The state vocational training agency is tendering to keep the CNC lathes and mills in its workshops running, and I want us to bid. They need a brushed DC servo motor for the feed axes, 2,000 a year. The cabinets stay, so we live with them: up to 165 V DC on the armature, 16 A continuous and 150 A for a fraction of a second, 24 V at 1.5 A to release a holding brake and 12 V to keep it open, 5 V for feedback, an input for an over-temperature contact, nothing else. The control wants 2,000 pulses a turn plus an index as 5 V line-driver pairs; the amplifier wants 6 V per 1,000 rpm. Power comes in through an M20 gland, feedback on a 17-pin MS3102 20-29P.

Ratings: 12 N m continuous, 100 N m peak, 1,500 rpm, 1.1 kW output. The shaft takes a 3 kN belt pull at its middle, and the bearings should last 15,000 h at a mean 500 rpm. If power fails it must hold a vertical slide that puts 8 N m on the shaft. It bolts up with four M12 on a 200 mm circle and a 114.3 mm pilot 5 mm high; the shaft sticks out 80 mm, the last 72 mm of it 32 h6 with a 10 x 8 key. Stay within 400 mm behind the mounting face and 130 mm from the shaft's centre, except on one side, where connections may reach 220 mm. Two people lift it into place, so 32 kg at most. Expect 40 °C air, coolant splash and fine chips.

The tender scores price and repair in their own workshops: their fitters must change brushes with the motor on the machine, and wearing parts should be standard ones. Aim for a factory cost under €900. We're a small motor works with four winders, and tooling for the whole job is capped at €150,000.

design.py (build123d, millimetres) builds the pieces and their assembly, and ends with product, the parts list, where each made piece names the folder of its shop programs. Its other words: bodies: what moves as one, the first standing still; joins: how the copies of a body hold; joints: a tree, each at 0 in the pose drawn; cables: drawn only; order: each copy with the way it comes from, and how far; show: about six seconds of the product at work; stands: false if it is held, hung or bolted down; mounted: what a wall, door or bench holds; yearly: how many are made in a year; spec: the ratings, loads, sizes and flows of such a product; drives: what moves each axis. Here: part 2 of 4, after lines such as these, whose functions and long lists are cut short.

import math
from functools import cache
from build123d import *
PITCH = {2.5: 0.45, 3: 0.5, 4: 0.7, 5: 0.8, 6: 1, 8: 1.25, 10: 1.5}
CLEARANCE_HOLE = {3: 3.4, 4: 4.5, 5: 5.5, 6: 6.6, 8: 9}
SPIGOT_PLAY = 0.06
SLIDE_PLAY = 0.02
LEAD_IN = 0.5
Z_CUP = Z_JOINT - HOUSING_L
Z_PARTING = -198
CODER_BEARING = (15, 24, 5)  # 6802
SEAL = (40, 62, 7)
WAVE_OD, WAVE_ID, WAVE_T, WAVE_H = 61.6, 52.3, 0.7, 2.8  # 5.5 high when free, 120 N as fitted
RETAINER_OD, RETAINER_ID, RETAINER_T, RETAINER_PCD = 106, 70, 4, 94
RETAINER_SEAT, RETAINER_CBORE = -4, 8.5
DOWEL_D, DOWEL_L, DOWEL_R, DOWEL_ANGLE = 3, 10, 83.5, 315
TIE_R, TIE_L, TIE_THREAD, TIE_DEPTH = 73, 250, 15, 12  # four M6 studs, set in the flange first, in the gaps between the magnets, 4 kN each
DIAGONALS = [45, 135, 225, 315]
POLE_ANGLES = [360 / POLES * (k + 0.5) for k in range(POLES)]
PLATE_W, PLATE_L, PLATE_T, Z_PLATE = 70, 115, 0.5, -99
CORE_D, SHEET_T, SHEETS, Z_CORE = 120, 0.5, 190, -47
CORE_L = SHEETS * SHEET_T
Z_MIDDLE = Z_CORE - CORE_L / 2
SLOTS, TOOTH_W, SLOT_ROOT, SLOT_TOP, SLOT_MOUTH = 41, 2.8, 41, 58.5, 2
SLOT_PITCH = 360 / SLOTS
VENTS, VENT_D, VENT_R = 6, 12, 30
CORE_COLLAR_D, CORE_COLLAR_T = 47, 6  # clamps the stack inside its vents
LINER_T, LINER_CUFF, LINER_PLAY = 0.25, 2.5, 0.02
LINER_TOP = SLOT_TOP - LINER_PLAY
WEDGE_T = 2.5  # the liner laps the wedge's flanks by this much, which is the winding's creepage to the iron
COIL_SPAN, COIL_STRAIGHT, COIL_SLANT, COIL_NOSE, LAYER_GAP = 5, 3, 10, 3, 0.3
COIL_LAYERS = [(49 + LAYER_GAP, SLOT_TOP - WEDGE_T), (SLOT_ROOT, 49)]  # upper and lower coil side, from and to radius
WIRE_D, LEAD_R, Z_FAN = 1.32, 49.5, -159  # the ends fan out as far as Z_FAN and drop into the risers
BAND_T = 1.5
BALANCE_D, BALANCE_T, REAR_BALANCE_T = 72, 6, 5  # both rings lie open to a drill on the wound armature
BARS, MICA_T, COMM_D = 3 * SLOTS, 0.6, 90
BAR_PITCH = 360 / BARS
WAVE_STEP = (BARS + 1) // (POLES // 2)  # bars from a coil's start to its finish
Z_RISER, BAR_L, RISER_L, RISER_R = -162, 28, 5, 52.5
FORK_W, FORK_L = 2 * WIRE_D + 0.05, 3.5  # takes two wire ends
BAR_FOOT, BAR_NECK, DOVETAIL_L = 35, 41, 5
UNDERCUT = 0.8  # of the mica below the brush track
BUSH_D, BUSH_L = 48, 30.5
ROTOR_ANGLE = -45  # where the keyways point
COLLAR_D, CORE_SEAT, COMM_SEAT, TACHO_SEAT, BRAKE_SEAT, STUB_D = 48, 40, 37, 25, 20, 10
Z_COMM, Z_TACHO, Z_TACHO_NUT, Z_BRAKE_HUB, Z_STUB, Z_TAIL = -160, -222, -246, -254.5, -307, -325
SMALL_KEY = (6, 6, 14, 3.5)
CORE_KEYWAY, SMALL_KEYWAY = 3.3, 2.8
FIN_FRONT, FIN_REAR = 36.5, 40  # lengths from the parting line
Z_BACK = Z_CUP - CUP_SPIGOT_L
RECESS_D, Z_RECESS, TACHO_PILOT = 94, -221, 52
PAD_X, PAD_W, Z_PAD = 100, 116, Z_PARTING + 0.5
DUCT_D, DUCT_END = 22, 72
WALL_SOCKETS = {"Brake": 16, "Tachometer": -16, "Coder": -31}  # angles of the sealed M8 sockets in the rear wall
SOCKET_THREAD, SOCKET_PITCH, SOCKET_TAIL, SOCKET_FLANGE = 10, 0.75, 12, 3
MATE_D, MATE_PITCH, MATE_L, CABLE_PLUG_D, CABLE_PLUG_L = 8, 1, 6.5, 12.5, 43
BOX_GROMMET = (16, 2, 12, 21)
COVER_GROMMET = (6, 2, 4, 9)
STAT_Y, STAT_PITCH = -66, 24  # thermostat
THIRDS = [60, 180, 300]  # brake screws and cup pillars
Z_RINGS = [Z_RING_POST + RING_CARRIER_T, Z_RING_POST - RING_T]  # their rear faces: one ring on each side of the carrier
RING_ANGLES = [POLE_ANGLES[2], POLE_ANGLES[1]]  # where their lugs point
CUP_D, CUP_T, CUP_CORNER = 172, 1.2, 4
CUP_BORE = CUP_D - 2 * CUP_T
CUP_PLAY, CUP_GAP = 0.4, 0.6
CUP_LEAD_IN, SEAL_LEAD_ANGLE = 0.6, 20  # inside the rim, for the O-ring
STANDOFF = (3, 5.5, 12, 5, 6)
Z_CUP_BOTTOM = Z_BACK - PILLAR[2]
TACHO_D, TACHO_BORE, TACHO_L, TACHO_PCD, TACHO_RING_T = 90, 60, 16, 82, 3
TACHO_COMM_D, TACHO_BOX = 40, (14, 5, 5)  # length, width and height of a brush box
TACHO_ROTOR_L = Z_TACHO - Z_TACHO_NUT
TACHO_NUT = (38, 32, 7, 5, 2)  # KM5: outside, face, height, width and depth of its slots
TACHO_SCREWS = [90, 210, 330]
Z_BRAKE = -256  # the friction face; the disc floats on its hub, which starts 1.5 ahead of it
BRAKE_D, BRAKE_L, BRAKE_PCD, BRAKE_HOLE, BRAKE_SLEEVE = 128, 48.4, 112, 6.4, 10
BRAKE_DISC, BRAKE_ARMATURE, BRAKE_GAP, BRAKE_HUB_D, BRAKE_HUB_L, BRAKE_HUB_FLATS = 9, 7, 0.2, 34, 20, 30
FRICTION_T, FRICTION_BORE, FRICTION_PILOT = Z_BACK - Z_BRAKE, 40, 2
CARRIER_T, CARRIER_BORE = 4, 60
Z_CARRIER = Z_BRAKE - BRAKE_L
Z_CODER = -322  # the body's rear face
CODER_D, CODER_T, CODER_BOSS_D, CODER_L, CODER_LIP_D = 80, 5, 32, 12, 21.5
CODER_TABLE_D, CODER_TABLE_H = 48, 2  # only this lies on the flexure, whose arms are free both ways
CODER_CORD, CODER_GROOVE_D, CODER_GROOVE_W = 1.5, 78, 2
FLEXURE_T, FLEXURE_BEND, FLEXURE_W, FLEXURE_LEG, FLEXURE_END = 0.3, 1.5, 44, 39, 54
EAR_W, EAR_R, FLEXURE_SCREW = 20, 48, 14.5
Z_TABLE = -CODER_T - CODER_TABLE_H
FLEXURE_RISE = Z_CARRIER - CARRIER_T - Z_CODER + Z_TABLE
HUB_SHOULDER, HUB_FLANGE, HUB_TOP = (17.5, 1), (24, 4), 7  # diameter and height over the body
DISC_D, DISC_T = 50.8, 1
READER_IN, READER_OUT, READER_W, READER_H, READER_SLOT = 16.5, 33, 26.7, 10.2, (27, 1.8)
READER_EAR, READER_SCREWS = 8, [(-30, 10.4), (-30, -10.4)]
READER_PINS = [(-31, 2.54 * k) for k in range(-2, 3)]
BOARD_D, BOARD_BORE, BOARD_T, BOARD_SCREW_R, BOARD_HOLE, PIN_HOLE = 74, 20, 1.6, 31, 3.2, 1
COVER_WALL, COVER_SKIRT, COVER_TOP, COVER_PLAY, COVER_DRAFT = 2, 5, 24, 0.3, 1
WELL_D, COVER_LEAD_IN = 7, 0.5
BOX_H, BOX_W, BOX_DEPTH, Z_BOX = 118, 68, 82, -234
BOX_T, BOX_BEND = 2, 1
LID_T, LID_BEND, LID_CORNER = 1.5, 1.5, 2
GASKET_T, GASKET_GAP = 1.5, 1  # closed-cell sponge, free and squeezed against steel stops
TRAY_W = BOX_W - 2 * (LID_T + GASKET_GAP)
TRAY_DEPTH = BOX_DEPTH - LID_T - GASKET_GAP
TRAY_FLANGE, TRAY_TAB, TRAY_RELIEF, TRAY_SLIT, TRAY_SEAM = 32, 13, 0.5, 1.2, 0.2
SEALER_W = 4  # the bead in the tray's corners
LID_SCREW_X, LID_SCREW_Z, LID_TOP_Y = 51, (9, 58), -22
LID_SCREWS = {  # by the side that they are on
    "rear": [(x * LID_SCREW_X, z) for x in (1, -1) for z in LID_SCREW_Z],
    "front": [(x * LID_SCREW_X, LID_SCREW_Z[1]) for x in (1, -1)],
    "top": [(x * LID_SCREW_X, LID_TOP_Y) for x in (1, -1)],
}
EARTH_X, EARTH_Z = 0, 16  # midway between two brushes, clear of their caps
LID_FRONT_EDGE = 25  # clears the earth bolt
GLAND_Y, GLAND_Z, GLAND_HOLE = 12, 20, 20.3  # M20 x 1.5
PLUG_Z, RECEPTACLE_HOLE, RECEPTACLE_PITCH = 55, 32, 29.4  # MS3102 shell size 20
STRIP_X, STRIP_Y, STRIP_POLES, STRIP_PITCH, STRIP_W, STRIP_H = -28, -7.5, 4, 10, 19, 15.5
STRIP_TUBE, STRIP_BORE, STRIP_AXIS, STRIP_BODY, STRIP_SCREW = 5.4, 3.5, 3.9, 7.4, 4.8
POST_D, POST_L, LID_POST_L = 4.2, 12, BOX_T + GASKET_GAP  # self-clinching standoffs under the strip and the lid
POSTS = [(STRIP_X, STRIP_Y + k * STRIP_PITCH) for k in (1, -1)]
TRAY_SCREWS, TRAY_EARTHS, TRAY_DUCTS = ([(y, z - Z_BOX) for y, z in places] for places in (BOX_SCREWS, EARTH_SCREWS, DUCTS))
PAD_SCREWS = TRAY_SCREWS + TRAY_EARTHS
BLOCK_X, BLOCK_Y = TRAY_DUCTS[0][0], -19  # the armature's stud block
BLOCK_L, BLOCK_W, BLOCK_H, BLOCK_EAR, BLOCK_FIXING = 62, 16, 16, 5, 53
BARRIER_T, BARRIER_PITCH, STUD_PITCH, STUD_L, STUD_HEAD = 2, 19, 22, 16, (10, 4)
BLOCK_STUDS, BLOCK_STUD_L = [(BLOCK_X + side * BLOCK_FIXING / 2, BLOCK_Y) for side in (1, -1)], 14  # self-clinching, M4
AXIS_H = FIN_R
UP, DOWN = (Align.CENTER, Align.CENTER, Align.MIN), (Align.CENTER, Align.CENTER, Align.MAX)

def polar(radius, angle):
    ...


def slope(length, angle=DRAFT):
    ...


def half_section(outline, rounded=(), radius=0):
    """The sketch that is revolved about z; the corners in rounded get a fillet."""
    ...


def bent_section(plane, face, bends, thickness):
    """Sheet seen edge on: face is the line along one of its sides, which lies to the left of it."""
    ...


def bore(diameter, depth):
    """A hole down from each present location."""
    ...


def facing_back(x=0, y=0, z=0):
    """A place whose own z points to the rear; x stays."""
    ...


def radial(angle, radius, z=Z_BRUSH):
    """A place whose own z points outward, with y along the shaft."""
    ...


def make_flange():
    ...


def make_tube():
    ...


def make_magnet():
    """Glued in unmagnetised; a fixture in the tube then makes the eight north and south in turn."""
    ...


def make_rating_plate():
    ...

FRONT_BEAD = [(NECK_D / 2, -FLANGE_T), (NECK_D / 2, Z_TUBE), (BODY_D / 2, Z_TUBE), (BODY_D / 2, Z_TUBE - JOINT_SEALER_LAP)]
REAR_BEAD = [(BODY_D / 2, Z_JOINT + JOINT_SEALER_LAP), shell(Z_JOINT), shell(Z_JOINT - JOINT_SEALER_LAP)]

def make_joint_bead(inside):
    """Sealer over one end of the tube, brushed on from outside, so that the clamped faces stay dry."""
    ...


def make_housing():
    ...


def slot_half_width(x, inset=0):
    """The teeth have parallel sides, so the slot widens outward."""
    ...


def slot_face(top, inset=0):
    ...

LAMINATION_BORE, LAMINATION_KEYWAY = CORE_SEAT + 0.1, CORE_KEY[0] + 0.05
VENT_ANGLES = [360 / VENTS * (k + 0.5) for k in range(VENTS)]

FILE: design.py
def make_lamination():
    slot = slot_face(SLOT_TOP)
    with BuildPart() as lamination:
        with BuildSketch():
            Circle(CORE_D / 2)
            with PolarLocations(0, SLOTS):
                add(slot, mode=Mode.SUBTRACT)
            with PolarLocations(CORE_D / 2, SLOTS):
                Rectangle(2 * (CORE_D / 2 - SLOT_TOP) + 1, SLOT_MOUTH, mode=Mode.SUBTRACT)
            with Locations(*[polar(VENT_R, a) for a in VENT_ANGLES]):
                Circle(VENT_D / 2, mode=Mode.SUBTRACT)
            Circle(LAMINATION_BORE / 2, mode=Mode.SUBTRACT)
            Rectangle(CORE_SEAT / 2 + CORE_KEYWAY, LAMINATION_KEYWAY, align=(Align.MIN, Align.CENTER), mode=Mode.SUBTRACT)
        extrude(amount=SHEET_T)
    return lamination.part


def make_slot_liner():
    """Reaches up to the tips of the teeth, past the winding."""
    outside, inside = slot_face(LINER_TOP, LINER_PLAY), slot_face(SLOT_TOP, LINER_PLAY + LINER_T)
    with BuildPart() as liner:
        with BuildSketch():
            add(outside)
            add(inside, mode=Mode.SUBTRACT)
        extrude(amount=CORE_L / 2 + LINER_CUFF, both=True)
    return liner.part


def slot_band(first, last, inset):
    """The corners of the slot between two radii."""
    return [(x, side * slot_half_width(x, inset)) for x, side in ((first, -1), (last, -1), (last, 1), (first, 1))]


COIL_LINED, COIL_SPREAD = LINER_T + 2 * LINER_PLAY, -1  # a bundle's inset in the slot, and outside it
WEDGE_SECTION = slot_band(SLOT_TOP - WEDGE_T, SLOT_TOP, COIL_LINED)


def make_slot_wedge():
    """Driven in between the liner's two sides, so that insulation lies all round the winding."""
    with BuildPart() as wedge:
        with BuildSketch():
            Polygon(*WEDGE_SECTION, align=None)
        extrude(amount=CORE_L / 2 + LINER_CUFF, both=True)
    return wedge.part


def coil_section(layer, slots, z, inset):
    """A bundle's section, so many slots round from the first."""
    with BuildSketch(Plane.XY.offset(z)) as section:
        with Locations(Rot(0, 0, slots * SLOT_PITCH)):
            Polygon(*slot_band(*layer, inset), align=None)
    return section.sketch


FAN = (WAVE_STEP - 3 * COIL_SPAN) // 2
COIL_BARS = [-FAN, WAVE_STEP - FAN]  # where the middle coil of the first slot starts and finishes


def coil_slant(layer, first, last, z_first, z_last):
    """A bundle that leaves its slot and sweeps round to another."""
    with BuildPart() as slant:
        loft([coil_section(layer, first + (last - first) * k / 4, z_first + (z_last - z_first) * k / 4, COIL_SPREAD if k else COIL_LINED) for k in range(5)], ruled=True)
    return slant.part


def wire_end(radius, way):
    """From the fan to a riser's fork; way is 1 for a start, which lies outside, and -1 for a finish."""
    fan, fork, flank = Z_FAN - Z_MIDDLE, Z_RISER - FORK_L - Z_MIDDLE, LEAD_R + way * WIRE_D
    with BuildPart() as end:
        extrude(half_section([(radius, fan), (radius, fan - WIRE_D), (flank, fan - WIRE_D), (flank, fork), (LEAD_R, fork), (LEAD_R, fan)]), WIRE_D / 2, both=True)
    return end.part


def make_coil():
    """Three coils of four turns, fed wire by wire through the slots' mouths: the upper side in one slot, the lower five slots on; z = 0 in the middle of the core."""
    straight, middle = CORE_L / 2 + COIL_STRAIGHT, COIL_SPAN / 2
    nose, row = straight + COIL_SLANT, WIRE_D + LAYER_GAP
    (upper_in, top), (bottom, lower_out) = COIL_LAYERS
    # behind the core the three starts sweep one way over the end turns, and the three finishes the other way under them, with glass tape between
    rear_layers, rows = [(upper_in, top - row), (bottom + row, lower_out)], [(top - WIRE_D, top), (bottom, bottom + WIRE_D)]
    with BuildPart() as coil:
        for layer, rear, ends, slot, bar in zip(COIL_LAYERS, rear_layers, rows, (0, COIL_SPAN), COIL_BARS):
            extrude(coil_section(layer, slot, -straight, COIL_LINED), 2 * straight, dir=(0, 0, 1))
            add(coil_slant(layer, slot, middle, straight, nose))
            add(coil_slant(rear, slot, middle, -straight, -nose))
            add(coil_slant(ends, slot, bar / 3, -straight, Z_FAN - Z_MIDDLE))
        extrude(coil_section((bottom, top), middle, nose, COIL_SPREAD), COIL_NOSE, dir=(0, 0, 1))
        extrude(coil_section((bottom + row, top - row), middle, -nose, COIL_SPREAD), COIL_NOSE, dir=(0, 0, -1))
        for bar, end in zip(COIL_BARS, (wire_end(top, 1), wire_end(bottom, -1))):
            with Locations(*[Rot(0, 0, (bar + k) * BAR_PITCH) for k in (-1, 0, 1)]):
                add(end)
    return coil.part


def make_band():
    inside = math.hypot(COIL_LAYERS[0][1], slot_half_width(COIL_LAYERS[0][1], COIL_SPREAD))
    with BuildPart() as band:
        with BuildSketch():
            Circle(inside + BAND_T)
            Circle(inside, mode=Mode.SUBTRACT)
        extrude(amount=COIL_SLANT / 2, both=True)
    return band.part


def ring_outline(inside, outside, width):
    return [(inside / 2, 0, LEAD_IN), (outside / 2, 0, LEAD_IN), (outside / 2, width, LEAD_IN), (inside / 2, width, LEAD_IN)]


BALANCE_OUTLINE = ring_outline(CORE_SEAT, BALANCE_D, BALANCE_T)
REAR_BALANCE_OUTLINE = ring_outline(COMM_SEAT, BALANCE_D, REAR_BALANCE_T)
CORE_COLLAR_OUTLINE = ring_outline(CORE_SEAT, CORE_COLLAR_D, CORE_COLLAR_T)


def make_balance_ring():
    with BuildPart() as ring:
        revolve(half_section(BALANCE_OUTLINE), Axis.Z)
    return ring.part


def make_rear_balance_ring():
    with BuildPart() as ring:
        revolve(half_section(REAR_BALANCE_OUTLINE), Axis.Z)
    return ring.part


def make_core_collar():
    with BuildPart() as collar:
        revolve(half_section(CORE_COLLAR_OUTLINE), Axis.Z)
    return collar.part


def small_keyway(seat, z, length):
    """Through a hub, from z upward."""
    with Locations((0, 0, z)):
        Box(seat / 2 + SMALL_KEYWAY, SMALL_KEY[0], length, align=(Align.MIN, Align.CENTER, Align.MIN), mode=Mode.SUBTRACT)


# The commutator comes as a unit: drawn wedge bars and mica, moulded in phenolic on a steel bush.
# Its track is skimmed and undercut between centres on the varnished armature; it is drawn as finished
# a bar with its riser and dovetail foot, as (radius, z) from the riser's front face
BAR_OUTLINE = [(RISER_R, 0), (BAR_NECK, 0), (BAR_NECK, -DOVETAIL_L), (BAR_NECK - 2, -DOVETAIL_L), (BAR_FOOT + 2, -2), (BAR_FOOT, -2),
               (BAR_FOOT, 2 - BAR_L), (BAR_FOOT + 2, 2 - BAR_L), (BAR_NECK - 2, DOVETAIL_L - BAR_L), (BAR_NECK, DOVETAIL_L - BAR_L), (BAR_NECK, -BAR_L),
               (COMM_D / 2, -BAR_L), (COMM_D / 2, -RISER_L), (RISER_R, -RISER_L)]
BAR_ANGLES = [k * BAR_PITCH for k in range(BARS)]


@cache
def plain_bar():
    apex = MICA_T / 2 / math.sin(math.radians(BAR_PITCH / 2))
    with BuildPart() as bar:
        revolve(half_section(BAR_OUTLINE), Axis.Z)
        with BuildSketch():
            with Locations((apex, 0)):
                Polygon((0, 0), polar(RISER_R, -BAR_PITCH / 2), polar(RISER_R, BAR_PITCH / 2), align=None)
        extrude(amount=BAR_L + 1, both=True, mode=Mode.INTERSECT)
    return bar.part


def make_bar():
    with BuildPart() as bar:
        add(plain_bar())
        with Locations((LEAD_R, 0)):
            Box(FORK_W, RISER_L, FORK_L, align=DOWN, mode=Mode.SUBTRACT)
    return bar.part


def make_commutator_bush():
    with BuildPart() as bush:
        revolve(half_section(ring_outline(COMM_SEAT, BUSH_D, BUSH_L)), Axis.Z)
        small_keyway(COMM_SEAT, 0, BUSH_L)
    return bush.part


def make_commutator_body():
    """The moulding that locks the dovetails, and the mica between the bars, as one."""
    track, riser, step = COMM_D / 2 - UNDERCUT, RISER_R - UNDERCUT, UNDERCUT - RISER_L
    with BuildPart() as body:
        revolve(half_section([(BUSH_D / 2, 0), (riser, 0), (riser, step), (track, step), (track, -BAR_L), (BUSH_D / 2, -BAR_L)]), Axis.Z)
        with Locations(*[Rot(0, 0, a) for a in BAR_ANGLES]):
            add(plain_bar(), mode=Mode.SUBTRACT)
    return body.part


# ---------------------------------------------------------------- behind the housing; z points to the rear
FRICTION_PILOT_R = (RECESS_D - SPIGOT_PLAY) / 2
FRICTION_OUTLINE = [(FRICTION_BORE / 2, FRICTION_T, LEAD_IN), (BRAKE_D / 2, FRICTION_T, LEAD_IN), (BRAKE_D / 2, 0, LEAD_IN), (FRICTION_PILOT_R, 0),
                    (FRICTION_PILOT_R, -FRICTION_PILOT, LEAD_IN), (FRICTION_BORE / 2, -FRICTION_PILOT, LEAD_IN)]
BRAKE_SCREWS = [polar(BRAKE_PCD / 2, a) for a in THIRDS]


def make_friction_plate():
    with BuildPart() as plate:
        revolve(half_section(FRICTION_OUTLINE), Axis.Z)
        with Locations(*[(*p, FRICTION_T) for p in BRAKE_SCREWS]):
            bore(CLEARANCE_HOLE[6], FRICTION_T)
    return plate.part


def make_coder_carrier():
    with BuildPart() as carrier:
        with BuildSketch():
            Circle(BRAKE_D / 2)
            Circle(CARRIER_BORE / 2, mode=Mode.SUBTRACT)
            with Locations(*BRAKE_SCREWS):
                Circle(CLEARANCE_HOLE[6] / 2, mode=Mode.SUBTRACT)
            with Locations((0, EAR_R), (0, -EAR_R)):
                Circle(3 / 2, mode=Mode.SUBTRACT)  # M3
        extrude(amount=CARRIER_T)
    return carrier.part


FLEXURE_SCREWS = [(x * FLEXURE_SCREW, y * FLEXURE_SCREW) for x in (1, -1) for y in (1, -1)]
BOARD_SCREWS = [polar(BOARD_SCREW_R, a) for a in DIAGONALS]
FLEXURE_BORE, FLEXURE_TABLE = CODER_BOSS_D + 1, 2 * FLEXURE_SCREW + 12


def make_flexure():
    """Keeps the coder's body from turning and lets it follow the shaft; z = 0 lies on the carrier."""
    r, t, top = FLEXURE_BEND, FLEXURE_T, FLEXURE_RISE - FLEXURE_T
    with BuildPart() as flexure:
        underside = [(-FLEXURE_END, 0), (-FLEXURE_LEG, 0), (-FLEXURE_LEG, top), (FLEXURE_LEG, top), (FLEXURE_LEG, 0), (FLEXURE_END, 0)]
        extrude(bent_section(Plane.YZ, underside, [r + t, r, r, r + t], t), EAR_W / 2, both=True)
        with BuildSketch(Plane.XY.offset(top)):
            RectangleRounded(FLEXURE_W, FLEXURE_TABLE, 5)
        extrude(amount=t)
        with Locations((0, 0, FLEXURE_RISE)):
            bore(FLEXURE_BORE, t)
            with Locations(*FLEXURE_SCREWS):
                bore(CLEARANCE_HOLE[3], t)
        with Locations((0, EAR_R, t), (0, -EAR_R, t)):
            bore(CLEARANCE_HOLE[3], t)
    return flexure.part


CODER_SEAT_R = (CODER_BEARING[1] + 1.5 * SLIDE_PLAY) / 2
CODER_BORE = [(CODER_SEAT_R, 0, 0.3), (CODER_SEAT_R, -2 * CODER_BEARING[2]), (CODER_LIP_D / 2, -2 * CODER_BEARING[2]), (CODER_LIP_D / 2, -CODER_L)]
CODER_OUTSIDE = [(CODER_BOSS_D / 2, -CODER_L, LEAD_IN), (CODER_BOSS_D / 2, Z_TABLE), (CODER_TABLE_D / 2, Z_TABLE, LEAD_IN), (CODER_TABLE_D / 2, -CODER_T),
                 (CODER_D / 2, -CODER_T, LEAD_IN), (CODER_D / 2, 0, LEAD_IN)]


def make_coder_body():
    with BuildPart() as body:
        revolve(half_section(CODER_BORE + CODER_OUTSIDE), Axis.Z)
        with BuildSketch(Plane.XY.offset(-CODER_T / 2)):  # for the cover's O-ring
            Circle(CODER_D)
            Circle(CODER_GROOVE_D / 2, mode=Mode.SUBTRACT)
        extrude(amount=CODER_GROOVE_W / 2, both=True, mode=Mode.SUBTRACT)
        with Locations(*FLEXURE_SCREWS, *BOARD_SCREWS):
            bore(3, -Z_TABLE)  # M3
        with Locations(*READER_SCREWS):
            bore(2.5, CODER_T)  # M2.5
    return body.part


HUB_FRONT, HUB_FLOOR = Z_CODER - Z_STUB, Z_CODER - Z_TAIL + 1
HUB_SEAT_R, HUB_PILOT_R = (CODER_BEARING[0] - 1.5 * SLIDE_PLAY) / 2, CODER_BEARING[0] / 2 - 0.02
HUB_OUTSIDE = [(HUB_SEAT_R, HUB_FRONT, LEAD_IN), (HUB_SEAT_R, 0), (HUB_SHOULDER[0] / 2, 0), (HUB_SHOULDER[0] / 2, HUB_SHOULDER[1]), (HUB_FLANGE[0] / 2, HUB_SHOULDER[1], 0.3),
               (HUB_FLANGE[0] / 2, HUB_FLANGE[1], 0.3), (HUB_PILOT_R, HUB_FLANGE[1]), (HUB_PILOT_R, HUB_TOP, LEAD_IN)]
HUB_INSIDE = [(CLEARANCE_HOLE[4] / 2, HUB_TOP), (CLEARANCE_HOLE[4] / 2, HUB_FLOOR), (STUB_D / 2, HUB_FLOOR), (STUB_D / 2, HUB_FRONT, LEAD_IN)]


def make_coder_hub():
    """A central screw draws it against the shaft's last shoulder."""
    with BuildPart() as hub:
        revolve(half_section(HUB_OUTSIDE + HUB_INSIDE), Axis.Z)
    return hub.part


def make_coder_board():
    with BuildPart() as board:
        with BuildSketch():
            Circle(BOARD_D / 2)
            Circle(BOARD_BORE / 2, mode=Mode.SUBTRACT)
            with Locations(*BOARD_SCREWS):
                Circle(BOARD_HOLE / 2, mode=Mode.SUBTRACT)
            with Locations(*READER_PINS):
                Circle(PIN_HOLE / 2, mode=Mode.SUBTRACT)
        extrude(amount=BOARD_T)
    return board.part


WELL_FLOOR = STANDOFF[2] + BOARD_T
Z_SOCKET = WELL_FLOOR + 2.5
COVER_MOUTH = (CODER_D + COVER_PLAY) / 2 + slope(COVER_SKIRT, COVER_DRAFT)
COVER_HOLE = radial(0, COVER_MOUTH + COVER_WALL - slope(COVER_SKIRT + Z_SOCKET, COVER_DRAFT), Z_SOCKET)


def seal_lead(size):
    """Length of the slope that takes an O-ring down by this much."""
    return size / slope(1, SEAL_LEAD_ANGLE)


def cover_room():
    """The inside of the cover, less the four posts that clamp the board."""
    height = COVER_TOP - COVER_WALL + COVER_SKIRT
    with BuildPart() as room:
        with Locations((0, 0, -COVER_SKIRT)):
            Cone(COVER_MOUTH, COVER_MOUTH - slope(height, COVER_DRAFT), height, align=UP)
        fillet(room.edges().group_by(Axis.Z)[-1], 1)
        with Locations((0, 0, -COVER_SKIRT)):
            Cone(COVER_MOUTH + COVER_LEAD_IN, COVER_MOUTH - COVER_LEAD_IN, seal_lead(2 * COVER_LEAD_IN), align=UP)
        with Locations(*[(*p, WELL_FLOOR) for p in BOARD_SCREWS]):
            Cone(WELL_D / 2 + 1.5, WELL_D / 2 + 1.8, COVER_TOP - WELL_FLOOR, align=UP, mode=Mode.SUBTRACT)
    return room.part


def cover_shell():
    """The outside of the cover, with the wells for its screws."""
    height, rim = COVER_TOP + COVER_SKIRT, COVER_MOUTH + COVER_WALL
    with BuildPart() as shell:
        with Locations((0, 0, -COVER_SKIRT)):
            Cone(rim, rim - slope(height, COVER_DRAFT), height, align=UP)
        fillet(shell.edges().group_by(Axis.Z)[-1], 1 + COVER_WALL)
        with Locations(*[(*p, WELL_FLOOR + COVER_WALL) for p in BOARD_SCREWS]):
            Cone(WELL_D / 2, WELL_D / 2 + 0.3, COVER_TOP - WELL_FLOOR, align=UP, mode=Mode.SUBTRACT)
    return shell.part


def cover_moulding():
    with BuildPart() as cover:
        add(cover_shell())
        add(cover_room(), mode=Mode.SUBTRACT)
        with Locations(*[(*p, WELL_FLOOR + COVER_WALL) for p in BOARD_SCREWS]):
            bore(CLEARANCE_HOLE[3], COVER_WALL)
    return cover.part


def make_coder_cover():
    """Shuts the coder against dust: an O-ring at its rim, and a grommet that grips the cable."""
    with BuildPart() as cover:
        add(cover_moulding())
        with Locations(COVER_HOLE * Pos(0, 0, 1)):
            bore(COVER_GROMMET[0], COVER_WALL + 2)
    return cover.part


CUP_DEPTH = Z_CUP - CUP_GAP - Z_CUP_BOTTOM
CUP_SCREWS = [polar(TIE_R, a) for a in THIRDS]


def make_cup():
    """z = 0 is the inside of the bottom, and the rim points to +z."""
    with BuildPart() as cup:
        revolve(bent_section(Plane.XZ, [(0, -CUP_T), (CUP_D / 2, -CUP_T), (CUP_D / 2, CUP_DEPTH)], CUP_CORNER, CUP_T), Axis.Z)
        with Locations((0, 0, CUP_DEPTH)):
            Cone(CUP_BORE / 2, CUP_BORE / 2 + CUP_LEAD_IN, seal_lead(CUP_LEAD_IN), align=DOWN, mode=Mode.SUBTRACT)
        with Locations(*CUP_SCREWS):
            bore(CLEARANCE_HOLE[5], CUP_T)
    return cup.part


# ---------------------------------------------------------------- terminal box
BEND_OUT = BOX_BEND + BOX_T
RECEPTACLE_SCREWS = [(a * RECEPTACLE_PITCH / 2, b * RECEPTACLE_PITCH / 2) for a in (1, -1) for b in (1, -1)]


def on_side(way, x, z, out=0):
    """A place on the tray's front (way 1) or rear (way -1) flanges, so far out, with its own z pointing outward."""
    return Location((x, way * (TRAY_W / 2 + out), z), (-90 * way, 0, 0))


def on_bottom(z, y=0):
    return Location((-BOX_H / 2, y, z), (0, -90, 0))


def lid_screws(out):
    return [*[on_side(-1, x, z, out) for x, z in LID_SCREWS["rear"]], *[on_side(1, x, z, out) for x, z in LID_SCREWS["front"]],
            *[Pos(x, y, TRAY_DEPTH + out) for x, y in LID_SCREWS["top"]]]


@cache
def make_box():
    """A tray with two tall walls, whose edges turn in to carry the lid."""
    x, y, tab = BOX_H / 2, TRAY_W / 2, BOX_H / 2 - TRAY_TAB
    with BuildPart() as box:
        extrude(bent_section(Plane.XZ, [(-tab, TRAY_DEPTH), (-x, TRAY_DEPTH), (-x, 0), (x, 0), (x, TRAY_DEPTH), (tab, TRAY_DEPTH)], BEND_OUT, BOX_T), y - BEND_OUT, both=True)
        extrude(bent_section(Plane.YZ, [(-y, TRAY_FLANGE), (-y, 0), (y, 0), (y, TRAY_FLANGE)], BEND_OUT, BOX_T), x - BEND_OUT - TRAY_RELIEF, both=True)
        with BuildSketch(Plane.XY.offset(BEND_OUT + TRAY_RELIEF)):  # closed corners: the low flanges butt against the walls
            with GridLocations(BOX_H - BOX_T, 1, 2, 1):
                Rectangle(BOX_T, TRAY_W)
            with GridLocations(1, TRAY_W - BOX_T, 1, 2):
                Rectangle(BOX_H - 2 * (BOX_T + TRAY_SEAM), BOX_T)
        extrude(amount=TRAY_FLANGE - BEND_OUT - TRAY_RELIEF)
        first, last = TRAY_FLANGE + TRAY_SLIT, TRAY_DEPTH - BEND_OUT - TRAY_RELIEF
        for s in (1, -1):
            extrude(bent_section(Plane.XY.offset(first), [(s * tab, -s * y), (s * x, -s * y), (s * x, s * y), (s * tab, s * y)], BEND_OUT, BOX_T), last - first, dir=(0, 0, 1))
        with Locations((0, 0, BOX_T)):
            for places, diameter in ((PAD_SCREWS, CLEARANCE_HOLE[5]), (POSTS, POST_D), (BLOCK_STUDS, 4), (TRAY_DUCTS, BOX_GROMMET[0])):
                with Locations(*places):
                    bore(diameter, BOX_T)
        with Locations(*lid_screws(0)):
            bore(POST_D, BOX_T)
        with Locations(*[on_bottom(PLUG_Z) * Pos(*p) for p in RECEPTACLE_SCREWS]):
            bore(CLEARANCE_HOLE[3], BOX_T)
        for place, diameter in ((on_side(1, EARTH_X, EARTH_Z), CLEARANCE_HOLE[8]), (on_bottom(GLAND_Z, GLAND_Y), GLAND_HOLE), (on_bottom(PLUG_Z), RECEPTACLE_HOLE)):
            with Locations(place):
                bore(diameter, BOX_T)
    return box.part


def make_sealer():
    """The bead along the inside edges of one tall wall; it fills the bend reliefs and the seams."""
    x, y, top, skin = BOX_H / 2, TRAY_W / 2, TRAY_DEPTH, 0.1
    with BuildPart() as bead:
        with BuildSketch(Plane.XY.offset(skin)):
            RectangleRounded(2 * (x - skin), 2 * (y - skin), BEND_OUT - skin)
            with Locations((x - SEALER_W, 0)):
                Rectangle(SEALER_W, TRAY_W, align=(Align.MIN, Align.CENTER), mode=Mode.INTERSECT)
        extrude(amount=top - 2 * skin)
        with BuildSketch(Plane.XZ):
            with Locations((0, top / 2)):
                RectangleRounded(2 * (x - skin), top - 2 * skin, BEND_OUT - skin)
        extrude(amount=y, both=True, mode=Mode.INTERSECT)
        with BuildSketch(Plane.YZ):
            with Locations((0, top)):
                RectangleRounded(2 * (y - skin), 2 * (top - skin), BEND_OUT - skin)
        extrude(amount=x, mode=Mode.INTERSECT)
        Box(BOX_H, TRAY_W - 2 * SEALER_W, top - SEALER_W, align=UP, mode=Mode.SUBTRACT)
        add(make_box(), mode=Mode.SUBTRACT)
    return bead.part


def make_lid():
    """Goes over the tray's rear, far and front sides."""
    y = BOX_W / 2
    with BuildPart() as lid:
        extrude(bent_section(Plane.YZ, [(y, LID_FRONT_EDGE), (y, BOX_DEPTH), (-y, BOX_DEPTH), (-y, 0)], LID_BEND + LID_T, LID_T), BOX_H / 2, both=True)
        fillet([e for e in lid.edges().filter_by(Axis.Y) if e.center().Z < LID_FRONT_EDGE + 1], LID_CORNER)
        with Locations(*lid_screws(GASKET_GAP + LID_T)):
            bore(CLEARANCE_HOLE[3], LID_T)
    return lid.part


GASKET_HOLE, SPACER_HOLE = POST_D + 0.3, 10.2  # round the steel stops
GASKET_TOP = TRAY_DEPTH + GASKET_GAP - GASKET_T
SIDE_GASKET = [(side * x, y) for side in (1, -1) for x, y in ((BOX_H / 2 - TRAY_TAB, TRAY_FLANGE), (BOX_H / 2 - TRAY_TAB, GASKET_TOP), (BOX_H / 2, GASKET_TOP), (BOX_H / 2, LID_FRONT_EDGE))[::side]]
TOP_GASKET = (TRAY_TAB, TRAY_W + 2 * GASKET_GAP)
TOP_GASKET_HOLE = (LID_SCREW_X - (BOX_H - TRAY_TAB) / 2, LID_TOP_Y)


def make_side_gasket():
    """Lies on a low flange and the two tabs above it; y is the distance from the pad."""
    with BuildPart() as gasket:
        with BuildSketch():
            Polygon(*SIDE_GASKET, align=None)
            with Locations(*LID_SCREWS["front"]):
                Circle(GASKET_HOLE / 2, mode=Mode.SUBTRACT)
        extrude(amount=GASKET_T, dir=(0, 0, 1))
    return gasket.part


def make_top_gasket():
    """Joins the two side gaskets over a top tab."""
    with BuildPart() as gasket:
        with BuildSketch():
            Rectangle(*TOP_GASKET)
            with Locations(TOP_GASKET_HOLE):
                Circle(GASKET_HOLE / 2, mode=Mode.SUBTRACT)
        extrude(amount=GASKET_T)
    return gasket.part


PAD_GASKET = (PAD_W - 4, FIN_REAR - 2, Z_PARTING - FIN_REAR / 2 - 1 - Z_BOX, 3)  # length, width, y of the middle, corner radius


def make_pad_gasket():
    with BuildPart() as gasket:
        with BuildSketch():
            with Locations((0, PAD_GASKET[2])):
                RectangleRounded(*PAD_GASKET[:2], PAD_GASKET[3])
            with Locations(*TRAY_DUCTS):
                Circle(DUCT_D / 2, mode=Mode.SUBTRACT)
            with Locations(*PAD_SCREWS):
                Circle(SPACER_HOLE / 2, mode=Mode.SUBTRACT)
        extrude(amount=GASKET_T)
    return gasket.part


# ---------------------------------------------------------------- bought parts
SOCKET_HEADS = {4: (7, 4, 3), 6: (10, 6, 5)}  # ISO 4762: head diameter, height, key
PAN_HEADS = {2.5: (5, 2.1), 3: (5.6, 2.4), 4: (8, 3.1), 5: (9.5, 3.7)}  # ISO 7045: head diameter, height
WASHERS = {5: (5.3, 10, 1), 6: (6.4, 12, 1.6), 8: (8.4, 16, 1.6)}  # ISO 7089
SPRING_WASHERS = {5: (5.1, 9.2, 1.2), 6: (6.1, 11.8, 1.6)}  # DIN 127 B, pressed flat
SEALING_RINGS = {4: (4.2, 7.9, 1), 5: (5.2, 8.9, 1), 20: (20.2, 24, 1.5)}  # DIN 7603
LOCK_NUTS = {3: (5.5, 2.4, 4), 4: (7, 3.2, 5), 6: (10, 5.2, 7)}  # ISO 10511: across flats, height of the hexagon and in all
M6_FLATS, M6_NUT = 10, 5.2
M8_FLATS, M8_HEAD, M8_NUT, M8_THIN_NUT = 13, 5.3, 6.8, 4


def shank(size, length):
    revolve(half_section([(0, 0), (size / 2, 0), (size / 2, -length, 0.6 * PITCH[size]), (0, -length)]), Axis.Z)


def hex_socket(z, key, depth):
    with BuildSketch(Plane.XY.offset(z)) as socket:
        RegularPolygon(key / 2, 6, major_radius=False)
    extrude(socket.sketch, -depth, mode=Mode.SUBTRACT)


def hexagon(flats, z, height):
    """With its corners turned off at 30 degrees."""
    face, corner = 0.49 * flats, 0.59 * flats
    drop = slope(corner - face, 30)
    with BuildPart() as prism:
        with BuildSketch(Plane.XY.offset(z)):
            RegularPolygon(flats / 2, 6, major_radius=False)
        extrude(amount=height)
        revolve(half_section([(0, z), (face, z), (corner, z + drop), (corner, z + height - drop), (face, z + height), (0, z + height)]), Axis.Z, mode=Mode.INTERSECT)
    return prism.part


def make_socket_screw(size, length):
    d, h, key = SOCKET_HEADS[size]
    with BuildPart() as screw:
        revolve(half_section([(0, 0), (d / 2, 0), (d / 2, h, 0.1 * h), (0, h)]), Axis.Z)
        shank(size, length)
        hex_socket(h, key, 0.55 * h)
    return screw.part


def make_pan_screw(size, length):
    d, h = PAN_HEADS[size]
    with BuildPart() as screw:
        Cylinder(d / 2, h, align=UP)
        fillet(screw.edges().group_by(Axis.Z)[-1], 0.55 * h)
        shank(size, length)
        with Locations((0, 0, h), Location((0, 0, h), (0, 0, 90))):
            Box(0.5 * d, 0.12 * d, 0.6 * h, align=DOWN, mode=Mode.SUBTRACT)
    return screw.part


def make_button_screw():
    """ISO 7380 M5 x 10."""
    d, h, key = 9.5, 2.75, 3
    with BuildPart() as screw:
        Cylinder(d / 2, h, align=UP)
        fillet(screw.edges().group_by(Axis.Z)[-1], 0.85 * h)
        shank(5, 10)
        hex_socket(h, key, 0.6 * h)
    return screw.part


def make_earth_bolt():
    with BuildPart() as bolt:
        add(hexagon(M8_FLATS, 0, M8_HEAD))
        shank(8, 20)
    return bolt.part


def make_nut(size, flats, height):
    with BuildPart() as nut:
        add(hexagon(flats, 0, height))
        Cylinder(size / 2, height, align=UP, mode=Mode.SUBTRACT)
    return nut.part


def make_lock_nut(size):
    flats, wrench, height = LOCK_NUTS[size]
    with BuildPart() as nut:
        add(hexagon(flats, 0, wrench))
        revolve(half_section([(0, 1), (0.47 * flats, 1), (0.47 * flats, height, 0.07 * flats), (0, height)]), Axis.Z)
        Cylinder(size / 2, height, align=UP, mode=Mode.SUBTRACT)
    return nut.part


def make_tie_rod():
    with BuildPart() as rod:
        Cylinder(6 / 2, TIE_L, align=DOWN)
        chamfer(rod.edges().filter_by(GeomType.CIRCLE), 0.6)
    return rod.part


def make_ring(inside, outside, height):
    with BuildPart() as ring:
        Cylinder(outside / 2, height, align=UP)
        Cylinder(inside / 2, height, align=UP, mode=Mode.SUBTRACT)
    return ring.part


def make_spring_washer(inside, outside, height):
    with BuildPart() as washer:
        add(make_ring(inside, outside, height))
        with Locations(Location((outside / 2, 0, height / 2), (30, 0, 0))):  # the slanting split
            Box(outside / 2, 0.4, 4 * height, mode=Mode.SUBTRACT)
    return washer.part


def make_clinch_stud():
    with BuildPart() as stud:
        revolve(half_section([(0, 0), (4 / 2, 0), (4 / 2, BLOCK_STUD_L, 0.6 * PITCH[4]), (0, BLOCK_STUD_L)]), Axis.Z)
    return stud.part


def make_dowel():
    with BuildPart() as dowel:
        Cylinder(DOWEL_D / 2, DOWEL_L, align=UP)
        chamfer(dowel.edges().filter_by(GeomType.CIRCLE), 0.3)
    return dowel.part


def make_key(key):
    with BuildPart() as part:
        with BuildSketch():
            SlotOverall(key[2], key[0])
        extrude(amount=key[1])
        chamfer(part.edges().group_by(Axis.Z)[0] + part.edges().group_by(Axis.Z)[-1], 0.05 * key[0])
    return part.part


def make_circlip(groove, thickness, lug, back, hole, lug_w, gap):
    inner, across = groove / 2, (gap + lug_w) / 2
    with BuildPart() as ring:
        with BuildSketch():
            with Locations((0, 0.2 * back)):
                Circle(inner + 0.8 * back)
            with Locations((-across, -0.6 * inner), (across, -0.6 * inner)):
                Rectangle(lug_w, inner + lug, align=(Align.CENTER, Align.MAX))
            Circle(inner + lug, mode=Mode.INTERSECT)
            Circle(inner, mode=Mode.SUBTRACT)
            Rectangle(gap, inner + 2 * lug, align=(Align.CENTER, Align.MAX), mode=Mode.SUBTRACT)
            down = math.sqrt((inner + lug - hole) ** 2 - across**2)
            with Locations((-across, -down), (across, -down)):
                Circle(hole / 2, mode=Mode.SUBTRACT)
        extrude(amount=thickness)
    return ring.part


def make_inner_ring(d, outside, width, raceway=True):
    land, edge = d / 2 + 0.16 * (outside - d), 0.06 * width
    with BuildPart() as ring:
        revolve(half_section([(d / 2, 0, edge), (land, 0), (land, width), (d / 2, width, edge)]), Axis.Z)
        if raceway:
            with Locations((0, 0, width / 2)):
                Torus((d + outside) / 4, 0.15 * (outside - d) + 0.01, mode=Mode.SUBTRACT)
    return ring.part


def make_outer_ring(d, outside, width, balls=9):
    """With its balls, cage and two seals as one."""
    land, rim, edge = d / 2 + 0.16 * (outside - d) + 0.03, outside / 2 - 0.15 * (outside - d), 0.06 * width
    with BuildPart() as ring:
        revolve(half_section([(land, edge / 2), (rim, edge / 2), (rim, 0), (outside / 2, 0, edge), (outside / 2, width, edge), (rim, width), (rim, width - edge / 2), (land, width - edge / 2)]), Axis.Z)
        for k in range(balls):
            with Locations(Rot(0, 0, 360 * (k + 0.5) / balls) * Pos((d + outside) / 4, 0, width / 2)):
                Sphere(0.15 * (outside - d))
    return ring.part


def make_wave_washer():
    wave = (WAVE_H - WAVE_T) / 2
    edges = [Edge.make_spline([(*polar(d / 2, a), wave + wave * math.cos(math.radians(3 * a))) for a in range(0, 360, 10)], periodic=True) for d in (WAVE_ID, WAVE_OD)]
    with BuildPart() as washer:
        extrude(Face.make_surface_from_curves(*edges), amount=WAVE_T, dir=(0, 0, 1))
    return washer.part

def make_shaft_seal():
    """The dry side lies on z = 0; the lip faces the machine and keeps its oil out."""
    r, h, w = SEAL[0] / 2, (SEAL[1] - SEAL[0]) / 2, SEAL[2]
    case = [(0.93, 0), (1, 0.1), (1, 0.9), (0.93, 1), (0.76, 1), (0.72, 0.95), (0.72, 0.28)]
    lip = [(0.3, 0.28), (0.25, 0.42), (0.3, 0.56), (0.3, 0.76), (0.36, 0.8), (0.36, 0.88), (0.3, 0.95), (0.23, 0.95), (0, 0.72), (0.205, 0.28), (0.22, 0)]
    with BuildPart() as seal:
        revolve(half_section([*[(r + a * h, b * w) for a, b in case], *[(r + a * w, b * w) for a, b in lip]]), Axis.Z)
    return seal.part


def make_o_ring(inside, cord):
    with BuildPart() as ring:
        Torus((inside + cord) / 2, cord / 2)
    return ring.part


def make_grommet(hole, panel, inside, flange):
    """The panel lies from z = 0 down."""
    with BuildPart() as grommet:
        revolve(half_section([(inside / 2, 2, 0.4), (flange / 2, 2, 0.8), (flange / 2, 0), (hole / 2, 0), (hole / 2, -panel), (flange / 2, -panel), (flange / 2, -panel - 2, 0.8), (inside / 2, -panel - 2, 0.4)]), Axis.Z)
    return grommet.part


def make_standoff(size, flats, length, stud, depth):
    with BuildPart() as standoff:
        add(hexagon(flats, 0, length))
        shank(size, stud)
        with Locations((0, 0, length)):
            bore(size, depth)
    return standoff.part


STAT_EAR, STAT_TAB = 0.7, (6, 20)  # thickness of the bracket's ears; x and height of the two tabs


def make_thermostat():
    """Half-inch snap disc switch with its bracket; the sensing face lies on z = 0."""
    with BuildPart() as stat:
        with BuildSketch():
            SlotOverall(STAT_PITCH + 8, 8)
            with GridLocations(STAT_PITCH, 1, 2, 1):
                Circle(CLEARANCE_HOLE[3] / 2, mode=Mode.SUBTRACT)
        extrude(amount=STAT_EAR)
        revolve(half_section([(0, 0), (8.5, 0), (8.5, 2), (7.5, 2), (7.5, 11, 0.4), (0, 11)]), Axis.Z)
        with GridLocations(2 * STAT_TAB[0], 1, 2, 1):
            Box(0.8, 6.3, STAT_TAB[1], align=UP)
    return stat.part


def make_tacho_field():
    """Magnet ring in a steel case, with its pilot below z = 0."""
    pilot = (TACHO_PILOT - SLIDE_PLAY) / 2
    with BuildPart() as field:
        revolve(half_section([(pilot - 4, -3), (pilot, -3, LEAD_IN), (pilot, 0), (TACHO_D / 2, 0, 1), (TACHO_D / 2, TACHO_L), (TACHO_BORE / 2, TACHO_L), (TACHO_BORE / 2, 2), (pilot - 4, 2)]), Axis.Z)
        with Locations(*[(*polar(TACHO_PCD / 2, -a), TACHO_L) for a in TACHO_SCREWS]):
            bore(CLEARANCE_HOLE[4], TACHO_L)
    return field.part


def make_tacho_brush_ring():
    with BuildPart() as ring:
        with BuildSketch(Plane.XY.offset(TACHO_L)):
            Circle(TACHO_D / 2)
            Circle(TACHO_COMM_D / 2 + 4, mode=Mode.SUBTRACT)
            with Locations(*[polar(TACHO_PCD / 2, -a) for a in TACHO_SCREWS]):
                Circle(CLEARANCE_HOLE[4] / 2, mode=Mode.SUBTRACT)
        extrude(amount=TACHO_RING_T)
        with BuildSketch(Plane.XY.offset(TACHO_L + TACHO_RING_T)):  # four brushes in their boxes
            with PolarLocations(TACHO_COMM_D / 2 + 0.02, 4):
                Rectangle(*TACHO_BOX[:2], align=(Align.MIN, Align.CENTER))
        extrude(amount=TACHO_BOX[2])
    return ring.part


def make_tacho_rotor():
    core, r = TACHO_BORE / 2 - 0.5, TACHO_SEAT / 2
    with BuildPart() as rotor:
        revolve(half_section([(r, 0, LEAD_IN), (r + 4, 0), (r + 4, 3), (core, 3, 1.5), (core, TACHO_L - 2, 1.5), (TACHO_COMM_D / 2, TACHO_L - 2), (TACHO_COMM_D / 2, TACHO_ROTOR_L), (r, TACHO_ROTOR_L, LEAD_IN)]), Axis.Z)
        small_keyway(TACHO_SEAT, 0, TACHO_ROTOR_L)
    return rotor.part


def make_tacho_nut():
    """The face lies on z = 0."""
    outside, face, height, width, depth = TACHO_NUT
    with BuildPart() as nut:
        revolve(half_section([(TACHO_SEAT / 2, 0), (face / 2, 0), (outside / 2, slope((outside - face) / 2, 30)), (outside / 2, height, LEAD_IN), (TACHO_SEAT / 2, height)]), Axis.Z)
        with PolarLocations(outside / 2, 4):
            Box(2 * depth, width, height, align=UP, mode=Mode.SUBTRACT)
    return nut.part


def make_brake_body():
    """Coil, springs and three spacer sleeves; z = 0 is the friction face."""
    low = BRAKE_DISC + BRAKE_ARMATURE + BRAKE_GAP
    with BuildPart() as body:
        revolve(half_section([(BRAKE_HUB_D / 2 + 0.5, low), (BRAKE_D / 2, low), (BRAKE_D / 2, BRAKE_L, 1.3), (BRAKE_HUB_D / 2 + 0.5, BRAKE_L)]), Axis.Z)
        with Locations(*BRAKE_SCREWS):
            Cylinder(BRAKE_SLEEVE / 2, low, align=UP)
            Cylinder(BRAKE_HOLE / 2, BRAKE_L, align=UP, mode=Mode.SUBTRACT)
    return body.part


def make_brake_armature():
    with BuildPart() as plate:
        with BuildSketch(Plane.XY.offset(BRAKE_DISC)):
            Circle(BRAKE_D / 2 - 0.5)
            Circle(BRAKE_HUB_D / 2 + 0.5, mode=Mode.SUBTRACT)
            with Locations(*BRAKE_SCREWS):
                Circle(BRAKE_SLEEVE / 2 + 0.2, mode=Mode.SUBTRACT)
        extrude(amount=BRAKE_ARMATURE)
    return plate.part


def make_brake_rotor():
    """The lined disc; it slides on its hub, and so finds its place between the two faces as they wear."""
    with BuildPart() as rotor:
        with BuildSketch():
            Circle((BRAKE_PCD - BRAKE_SLEEVE) / 2 - 1)
            RegularPolygon(BRAKE_HUB_FLATS / 2 + 0.05, 6, major_radius=False, mode=Mode.SUBTRACT)
        extrude(amount=BRAKE_DISC)
    return rotor.part


def make_brake_hub():
    with BuildPart() as hub:
        with BuildSketch():
            RegularPolygon(BRAKE_HUB_FLATS / 2, 6, major_radius=False)
        extrude(amount=BRAKE_HUB_L)
        revolve(half_section(ring_outline(BRAKE_SEAT, BRAKE_HUB_D, BRAKE_HUB_L)), Axis.Z, mode=Mode.INTERSECT)
        small_keyway(BRAKE_SEAT, 0, BRAKE_HUB_L)
    return hub.part


def make_wall_socket():
    """The flange seats on z = 0, on a rubber ring of its own; the keyed insert is left out."""
    with BuildPart() as socket:
        add(hexagon(12, 0, SOCKET_FLANGE))
        Cylinder(SOCKET_THREAD / 2, SOCKET_TAIL, align=DOWN)
        with Locations((0, 0, SOCKET_FLANGE)):
            bore(MATE_D, MATE_L + 0.5)
    return socket.part


def make_cable_plug():
    """The shoulder of its threaded ring seats on z = 0."""
    end, body = CABLE_PLUG_L - MATE_L, CABLE_PLUG_D / 2
    with BuildPart() as plug:
        revolve(half_section([(0, -MATE_L), (MATE_D / 2, -MATE_L, LEAD_IN), (MATE_D / 2, 0), (body - 1.25, 0), (body - 1.25, 4.5), (body, 4.5, 1), (body, end, 2), (0, end)]), Axis.Z)
    return plug.part


def make_reader():
    """Three-channel optical fork, with its pins turned up into the board."""
    reach, gap = READER_SLOT
    with BuildPart() as reader:
        with Locations((-READER_IN, 0)):
            Box(READER_OUT - READER_IN, READER_W, READER_EAR, align=(Align.MAX, Align.CENTER, Align.MIN))
            Box(READER_OUT - READER_IN, 14, READER_H, align=(Align.MAX, Align.CENTER, Align.MIN))
        with Locations((0, 0, HUB_FLANGE[1] + DISC_T / 2)):
            Box(2 * reach, 2 * READER_W, gap, mode=Mode.SUBTRACT)
        with Locations(*READER_SCREWS):
            Cylinder(1.35, READER_EAR, align=UP, mode=Mode.SUBTRACT)
        with Locations(*READER_PINS):
            Box(0.64, 0.64, WELL_FLOOR + 1.5, align=UP)
    return reader.part


def make_line_driver():
    """In a 16-pin SO case, whose pins lie on z = 0."""
    with BuildPart() as driver:
        Box(9.9, 3.9, 1.75, align=UP)
        with GridLocations(1.27, 1, 8, 1):
            Box(0.4, 6, 0.6, align=UP)
    return driver.part


STRIP_GRID = (2 * STRIP_SCREW, STRIP_PITCH, 2, STRIP_POLES)


def make_strip_housing():
    """The row runs along y, and the wires enter along x."""
    with BuildPart() as housing:
        Box(5.6, STRIP_POLES * STRIP_PITCH - 3, 2.5, align=UP)
        with GridLocations(1, STRIP_PITCH, 1, STRIP_POLES):
            Box(STRIP_W, STRIP_PITCH - 1, STRIP_BODY, align=UP)
        with GridLocations(*STRIP_GRID):
            Cylinder(3.45, STRIP_H, align=UP)
            with Locations((0, 0, STRIP_AXIS)):
                Cylinder(2.65, STRIP_H, align=UP, mode=Mode.SUBTRACT)
        with GridLocations(1, STRIP_PITCH, 1, STRIP_POLES - 1):
            Cylinder(1.6, STRIP_H, align=UP, mode=Mode.SUBTRACT)
        with GridLocations(1, STRIP_PITCH, 1, STRIP_POLES):
            with Locations((0, 0, STRIP_AXIS)):
                Cylinder(STRIP_TUBE / 2 + 0.03, STRIP_W, rotation=(0, 90, 0), mode=Mode.SUBTRACT)
    return housing.part


def make_strip_terminals():
    with BuildPart() as terminals:
        with GridLocations(*STRIP_GRID):
            with Locations((0, 0, STRIP_AXIS)):
                Cylinder(1.5, STRIP_H - STRIP_AXIS - 2, align=UP)
            with Locations((0, 0, STRIP_H - 1.5)):
                Cylinder(2.4, 2.1, align=DOWN)
                Box(5, 0.8, 0.9, align=DOWN, mode=Mode.SUBTRACT)
        with GridLocations(1, STRIP_PITCH, 1, STRIP_POLES):
            with Locations((0, 0, STRIP_AXIS)):
                Cylinder(STRIP_TUBE / 2, STRIP_W - 4, rotation=(0, 90, 0))
                Cylinder(STRIP_BORE / 2, STRIP_W, rotation=(0, 90, 0), mode=Mode.SUBTRACT)
    return terminals.part


def make_block_body():
    """Two studs between three barriers, and a fixing ear at each end."""
    with BuildPart() as body:
        Box(BLOCK_L, BLOCK_W, BLOCK_EAR, align=UP)
        Box(2 * BARRIER_PITCH, BLOCK_W, BLOCK_H, align=UP)
        with GridLocations(BARRIER_PITCH, 1, 3, 1):
            Box(BARRIER_T, BLOCK_W, BLOCK_H + STUD_L, align=UP)
        with GridLocations(BLOCK_FIXING, 1, 2, 1):
            Cylinder(CLEARANCE_HOLE[4] / 2, BLOCK_EAR, align=UP, mode=Mode.SUBTRACT)
        with Locations(*[(side * STUD_PITCH / 2, 0, BLOCK_H) for side in (1, -1)]):
            bore(*STUD_HEAD)
    return body.part


def make_block_stud():
    """Its head is moulded into the block, and the lug lies on z = 0."""
    with BuildPart() as stud:
        Cylinder(STUD_HEAD[0] / 2, STUD_HEAD[1], align=DOWN)
        revolve(half_section([(0, 0), (6 / 2, 0), (6 / 2, STUD_L, 0.6 * PITCH[6]), (0, STUD_L)]), Axis.Z)
    return stud.part


PALM_W, PALM_T, TUBE_LUG_D, TUBE_LUG_BORE, TUBE_LUG_BARREL = 10, 1.7, 5.5, 3.8, (10, 18)


def make_tube_lug():
    """The wire leaves along +x."""
    first, last = TUBE_LUG_BARREL
    with BuildPart() as lug:
        with BuildSketch():
            Circle(PALM_W / 2)
            Polygon((0, -PALM_W / 2), (first + 1, 1 - TUBE_LUG_D / 2), (first + 1, TUBE_LUG_D / 2 - 1), (0, PALM_W / 2), align=None)
            Circle(WASHERS[6][0] / 2, mode=Mode.SUBTRACT)
        extrude(amount=PALM_T)
        with BuildSketch(Plane.YZ.offset(first)):
            with Locations((0, TUBE_LUG_D / 2)):
                Circle(TUBE_LUG_D / 2)
                Circle(TUBE_LUG_BORE / 2, mode=Mode.SUBTRACT)
        extrude(amount=last - first)
    return lug.part


GLAND_D, GLAND_FLATS, GLAND_THREAD, GLAND_H, GLAND_CABLE, GLAND_NUT = 20, 24, 7, 24, 13, 3


def make_gland():
    """Body, seal and dome nut as one; the hexagon seats on z = 0."""
    with BuildPart() as gland:
        add(hexagon(GLAND_FLATS, 0, 5.8))
        add(hexagon(GLAND_FLATS, 6.8, 8.6))
        dome = (GLAND_FLATS / 2 - 0.5, GLAND_H)
        revolve(half_section([(0, -GLAND_THREAD), (GLAND_D / 2, -GLAND_THREAD, 0.7), (GLAND_D / 2, 8), (dome[0], 8), dome, (0, GLAND_H)], [dome], 4.5), Axis.Z)
        Cylinder(GLAND_CABLE / 2, 2 * GLAND_H, mode=Mode.SUBTRACT)
    return gland.part


def make_gland_plug():
    """Shuts the gland until the cable goes in; the head seats on z = 0."""
    stem, head = GLAND_CABLE / 2, GLAND_CABLE / 2 + 1.5
    with BuildPart() as plug:
        revolve(half_section([(0, 1.5), (head, 1.5, LEAD_IN), (head, 0), (stem, 0), (stem, -15, 1), (0, -15)]), Axis.Z)
    return plug.part


RECEPTACLE_D, RECEPTACLE_FLANGE, RECEPTACLE_T, RECEPTACLE_H, RECEPTACLE_TAIL = 31.7, 38.1, 3, 19, 8


def make_receptacle():
    """Square-flanged box receptacle with seventeen pins and a key; the flange seats on z = 0."""
    with BuildPart() as shell:
        with BuildSketch():
            RectangleRounded(RECEPTACLE_FLANGE, RECEPTACLE_FLANGE, 3)
            with Locations(*RECEPTACLE_SCREWS):
                Circle(CLEARANCE_HOLE[3] / 2, mode=Mode.SUBTRACT)
        extrude(amount=RECEPTACLE_T)
        revolve(half_section([(0, -RECEPTACLE_TAIL), (RECEPTACLE_D / 2, -RECEPTACLE_TAIL, LEAD_IN), (RECEPTACLE_D / 2, RECEPTACLE_H, LEAD_IN), (13.5, RECEPTACLE_H), (13.5, RECEPTACLE_T + 2), (0, RECEPTACLE_T + 2)]), Axis.Z)
        with Locations((13.5, 0, RECEPTACLE_T)):
            Box(2.4, 2, RECEPTACLE_H - RECEPTACLE_T, align=UP)
        with Locations(*[(*p, -RECEPTACLE_TAIL - 4) for p in [(0, 0), *[polar(r, 360 / n * (k + 0.5)) for r, n in ((4.6, 5), (9.4, 11)) for k in range(n)]]]):
            Cylinder(0.8, RECEPTACLE_TAIL + RECEPTACLE_H, align=UP)
    return shell.part


TERMINAL_T, TERMINAL_BARREL, TERMINAL_SLEEVE = 1, 5.6, 13.5
# ring terminals: hole, ring, from the stud to the sleeve
EARTH_TERMINAL, BOND_TERMINAL = (8.4, 15, 13.7), (5.3, 9.5, 8.3)


def make_ring_terminal(hole, ring, neck):
    """The wire leaves along +x."""
    with BuildPart() as terminal:
        with BuildSketch():
            Circle(ring / 2)
            Rectangle(neck + 2, 0.85 * TERMINAL_BARREL, align=(Align.MIN, Align.CENTER))
            Circle(hole / 2, mode=Mode.SUBTRACT)
        extrude(amount=TERMINAL_T)
        with BuildSketch(Plane.YZ.offset(neck)):
            with Locations((0, TERMINAL_BARREL / 2)):
                Circle(TERMINAL_BARREL / 2 + 0.5)
                Circle(TERMINAL_BARREL / 2 - TERMINAL_T + 0.05, mode=Mode.SUBTRACT)
        extrude(amount=TERMINAL_SLEEVE)
    return terminal.part


def copies(piece, places):
    return [place * piece for place in places]


# ---------------------------------------------------------------- places
MOTOR = Location(Plane(origin=(0, 0, AXIS_H), x_dir=(0, 1, 0), z_dir=(1, 0, 0)))
ROTOR = MOTOR * Rot(0, 0, ROTOR_ANGLE)
SLOT_PLACES = [ROTOR * Location((0, 0, Z_MIDDLE), (0, 0, k * SLOT_PITCH)) for k in range(SLOTS)]
BRUSHES = [MOTOR * radial(a, 0) for a in POLE_ANGLES]
TACHO, BRAKE, CODER = (MOTOR * facing_back(z=z) for z in (Z_RECESS, Z_BRAKE, Z_CODER))
CARRIER = MOTOR * facing_back(z=Z_CARRIER)
BOX = MOTOR * radial(0, PAD_X + GASKET_GAP, Z_BOX)
EARTH = BOX * on_side(1, EARTH_X, EARTH_Z)
EARTH_INSIDE = EARTH * facing_back(z=-BOX_T)
BOND = BOX * Location((*TRAY_EARTHS[0], BOX_T + WASHERS[5][2]), (0, 0, -80))
EARTH_SEATS = [BOND * Pos(0, 0, TERMINAL_T), BOX * Pos(*TRAY_EARTHS[1], BOX_T + WASHERS[5][2])]
STRIP = BOX * Pos(STRIP_X, STRIP_Y, POST_L)
BLOCK = BOX * Pos(BLOCK_X, BLOCK_Y, BOX_T)
STUD_PLACES = [BLOCK * Location((side * STUD_PITCH / 2, 0, BLOCK_H), (0, 0, 90 + 17 * side)) for side in (-1, 1)]
GLAND = BOX * on_bottom(GLAND_Z, GLAND_Y)
SOCKETS = {name: MOTOR * facing_back(*polar(TIE_R, angle), Z_BACK) for name, angle in WALL_SOCKETS.items()}
RING_PLACES = [MOTOR * Location((0, 0, z), (0, 0, a)) for z, a in zip(Z_RINGS, RING_ANGLES)]
EARTH_LUG = EARTH_INSIDE * Location((0, 0, WASHERS[8][2]), (0, 0, 60))
LID_PLACES = [BOX * place for place in lid_screws(GASKET_GAP + LID_T)]
RETAINER_PLACES = [MOTOR * Pos(*polar(RETAINER_PCD / 2, a), RETAINER_SEAT) for a in DIAGONALS]
TIE_PLACES = [MOTOR * facing_back(*polar(TIE_R, a), Z_BACK) for a in DIAGONALS]
CUP_PLACES = [MOTOR * facing_back(*p, Z_CUP_BOTTOM - CUP_T) for p in CUP_SCREWS]
RECEPTACLE_PLACES = [BOX * on_bottom(PLUG_Z) * Pos(*p) for p in RECEPTACLE_SCREWS]
SIDE_GASKET_PLACES = [BOX * Rot(0, 0, a) * on_side(-1, 0, 0, GASKET_GAP - GASKET_T) for a in (0, 180)]
TOP_GASKET_PLACES = [BOX * Location((0, 0, GASKET_TOP + GASKET_T / 2), (0, a, 0)) * Pos((BOX_H - TRAY_TAB) / 2, 0, -GASKET_T / 2) for a in (0, 180)]

if __name__ == "__main__":
    assembly = Compound(children=[
        MOTOR * make_flange(),  # Flange-1
        MOTOR * make_tube(),  # Stator tube-1
        MOTOR * make_housing(),  # Brush housing-1
        MOTOR * make_joint_bead(FRONT_BEAD),  # Front joint bead-1
        MOTOR * make_joint_bead(REAR_BEAD),  # Rear joint bead-1
        MOTOR * Pos(0, 0, Z_CUP_BOTTOM) * make_cup(),  # Rear cup-1
        MOTOR * Location((0, 0, Z_PLATE), (0, 0, 180)) * make_rating_plate(),  # Rating plate-1
        *copies(make_magnet(), [MOTOR * Location((0, 0, Z_MIDDLE), (0, 0, a)) for a in POLE_ANGLES]),  # Magnet
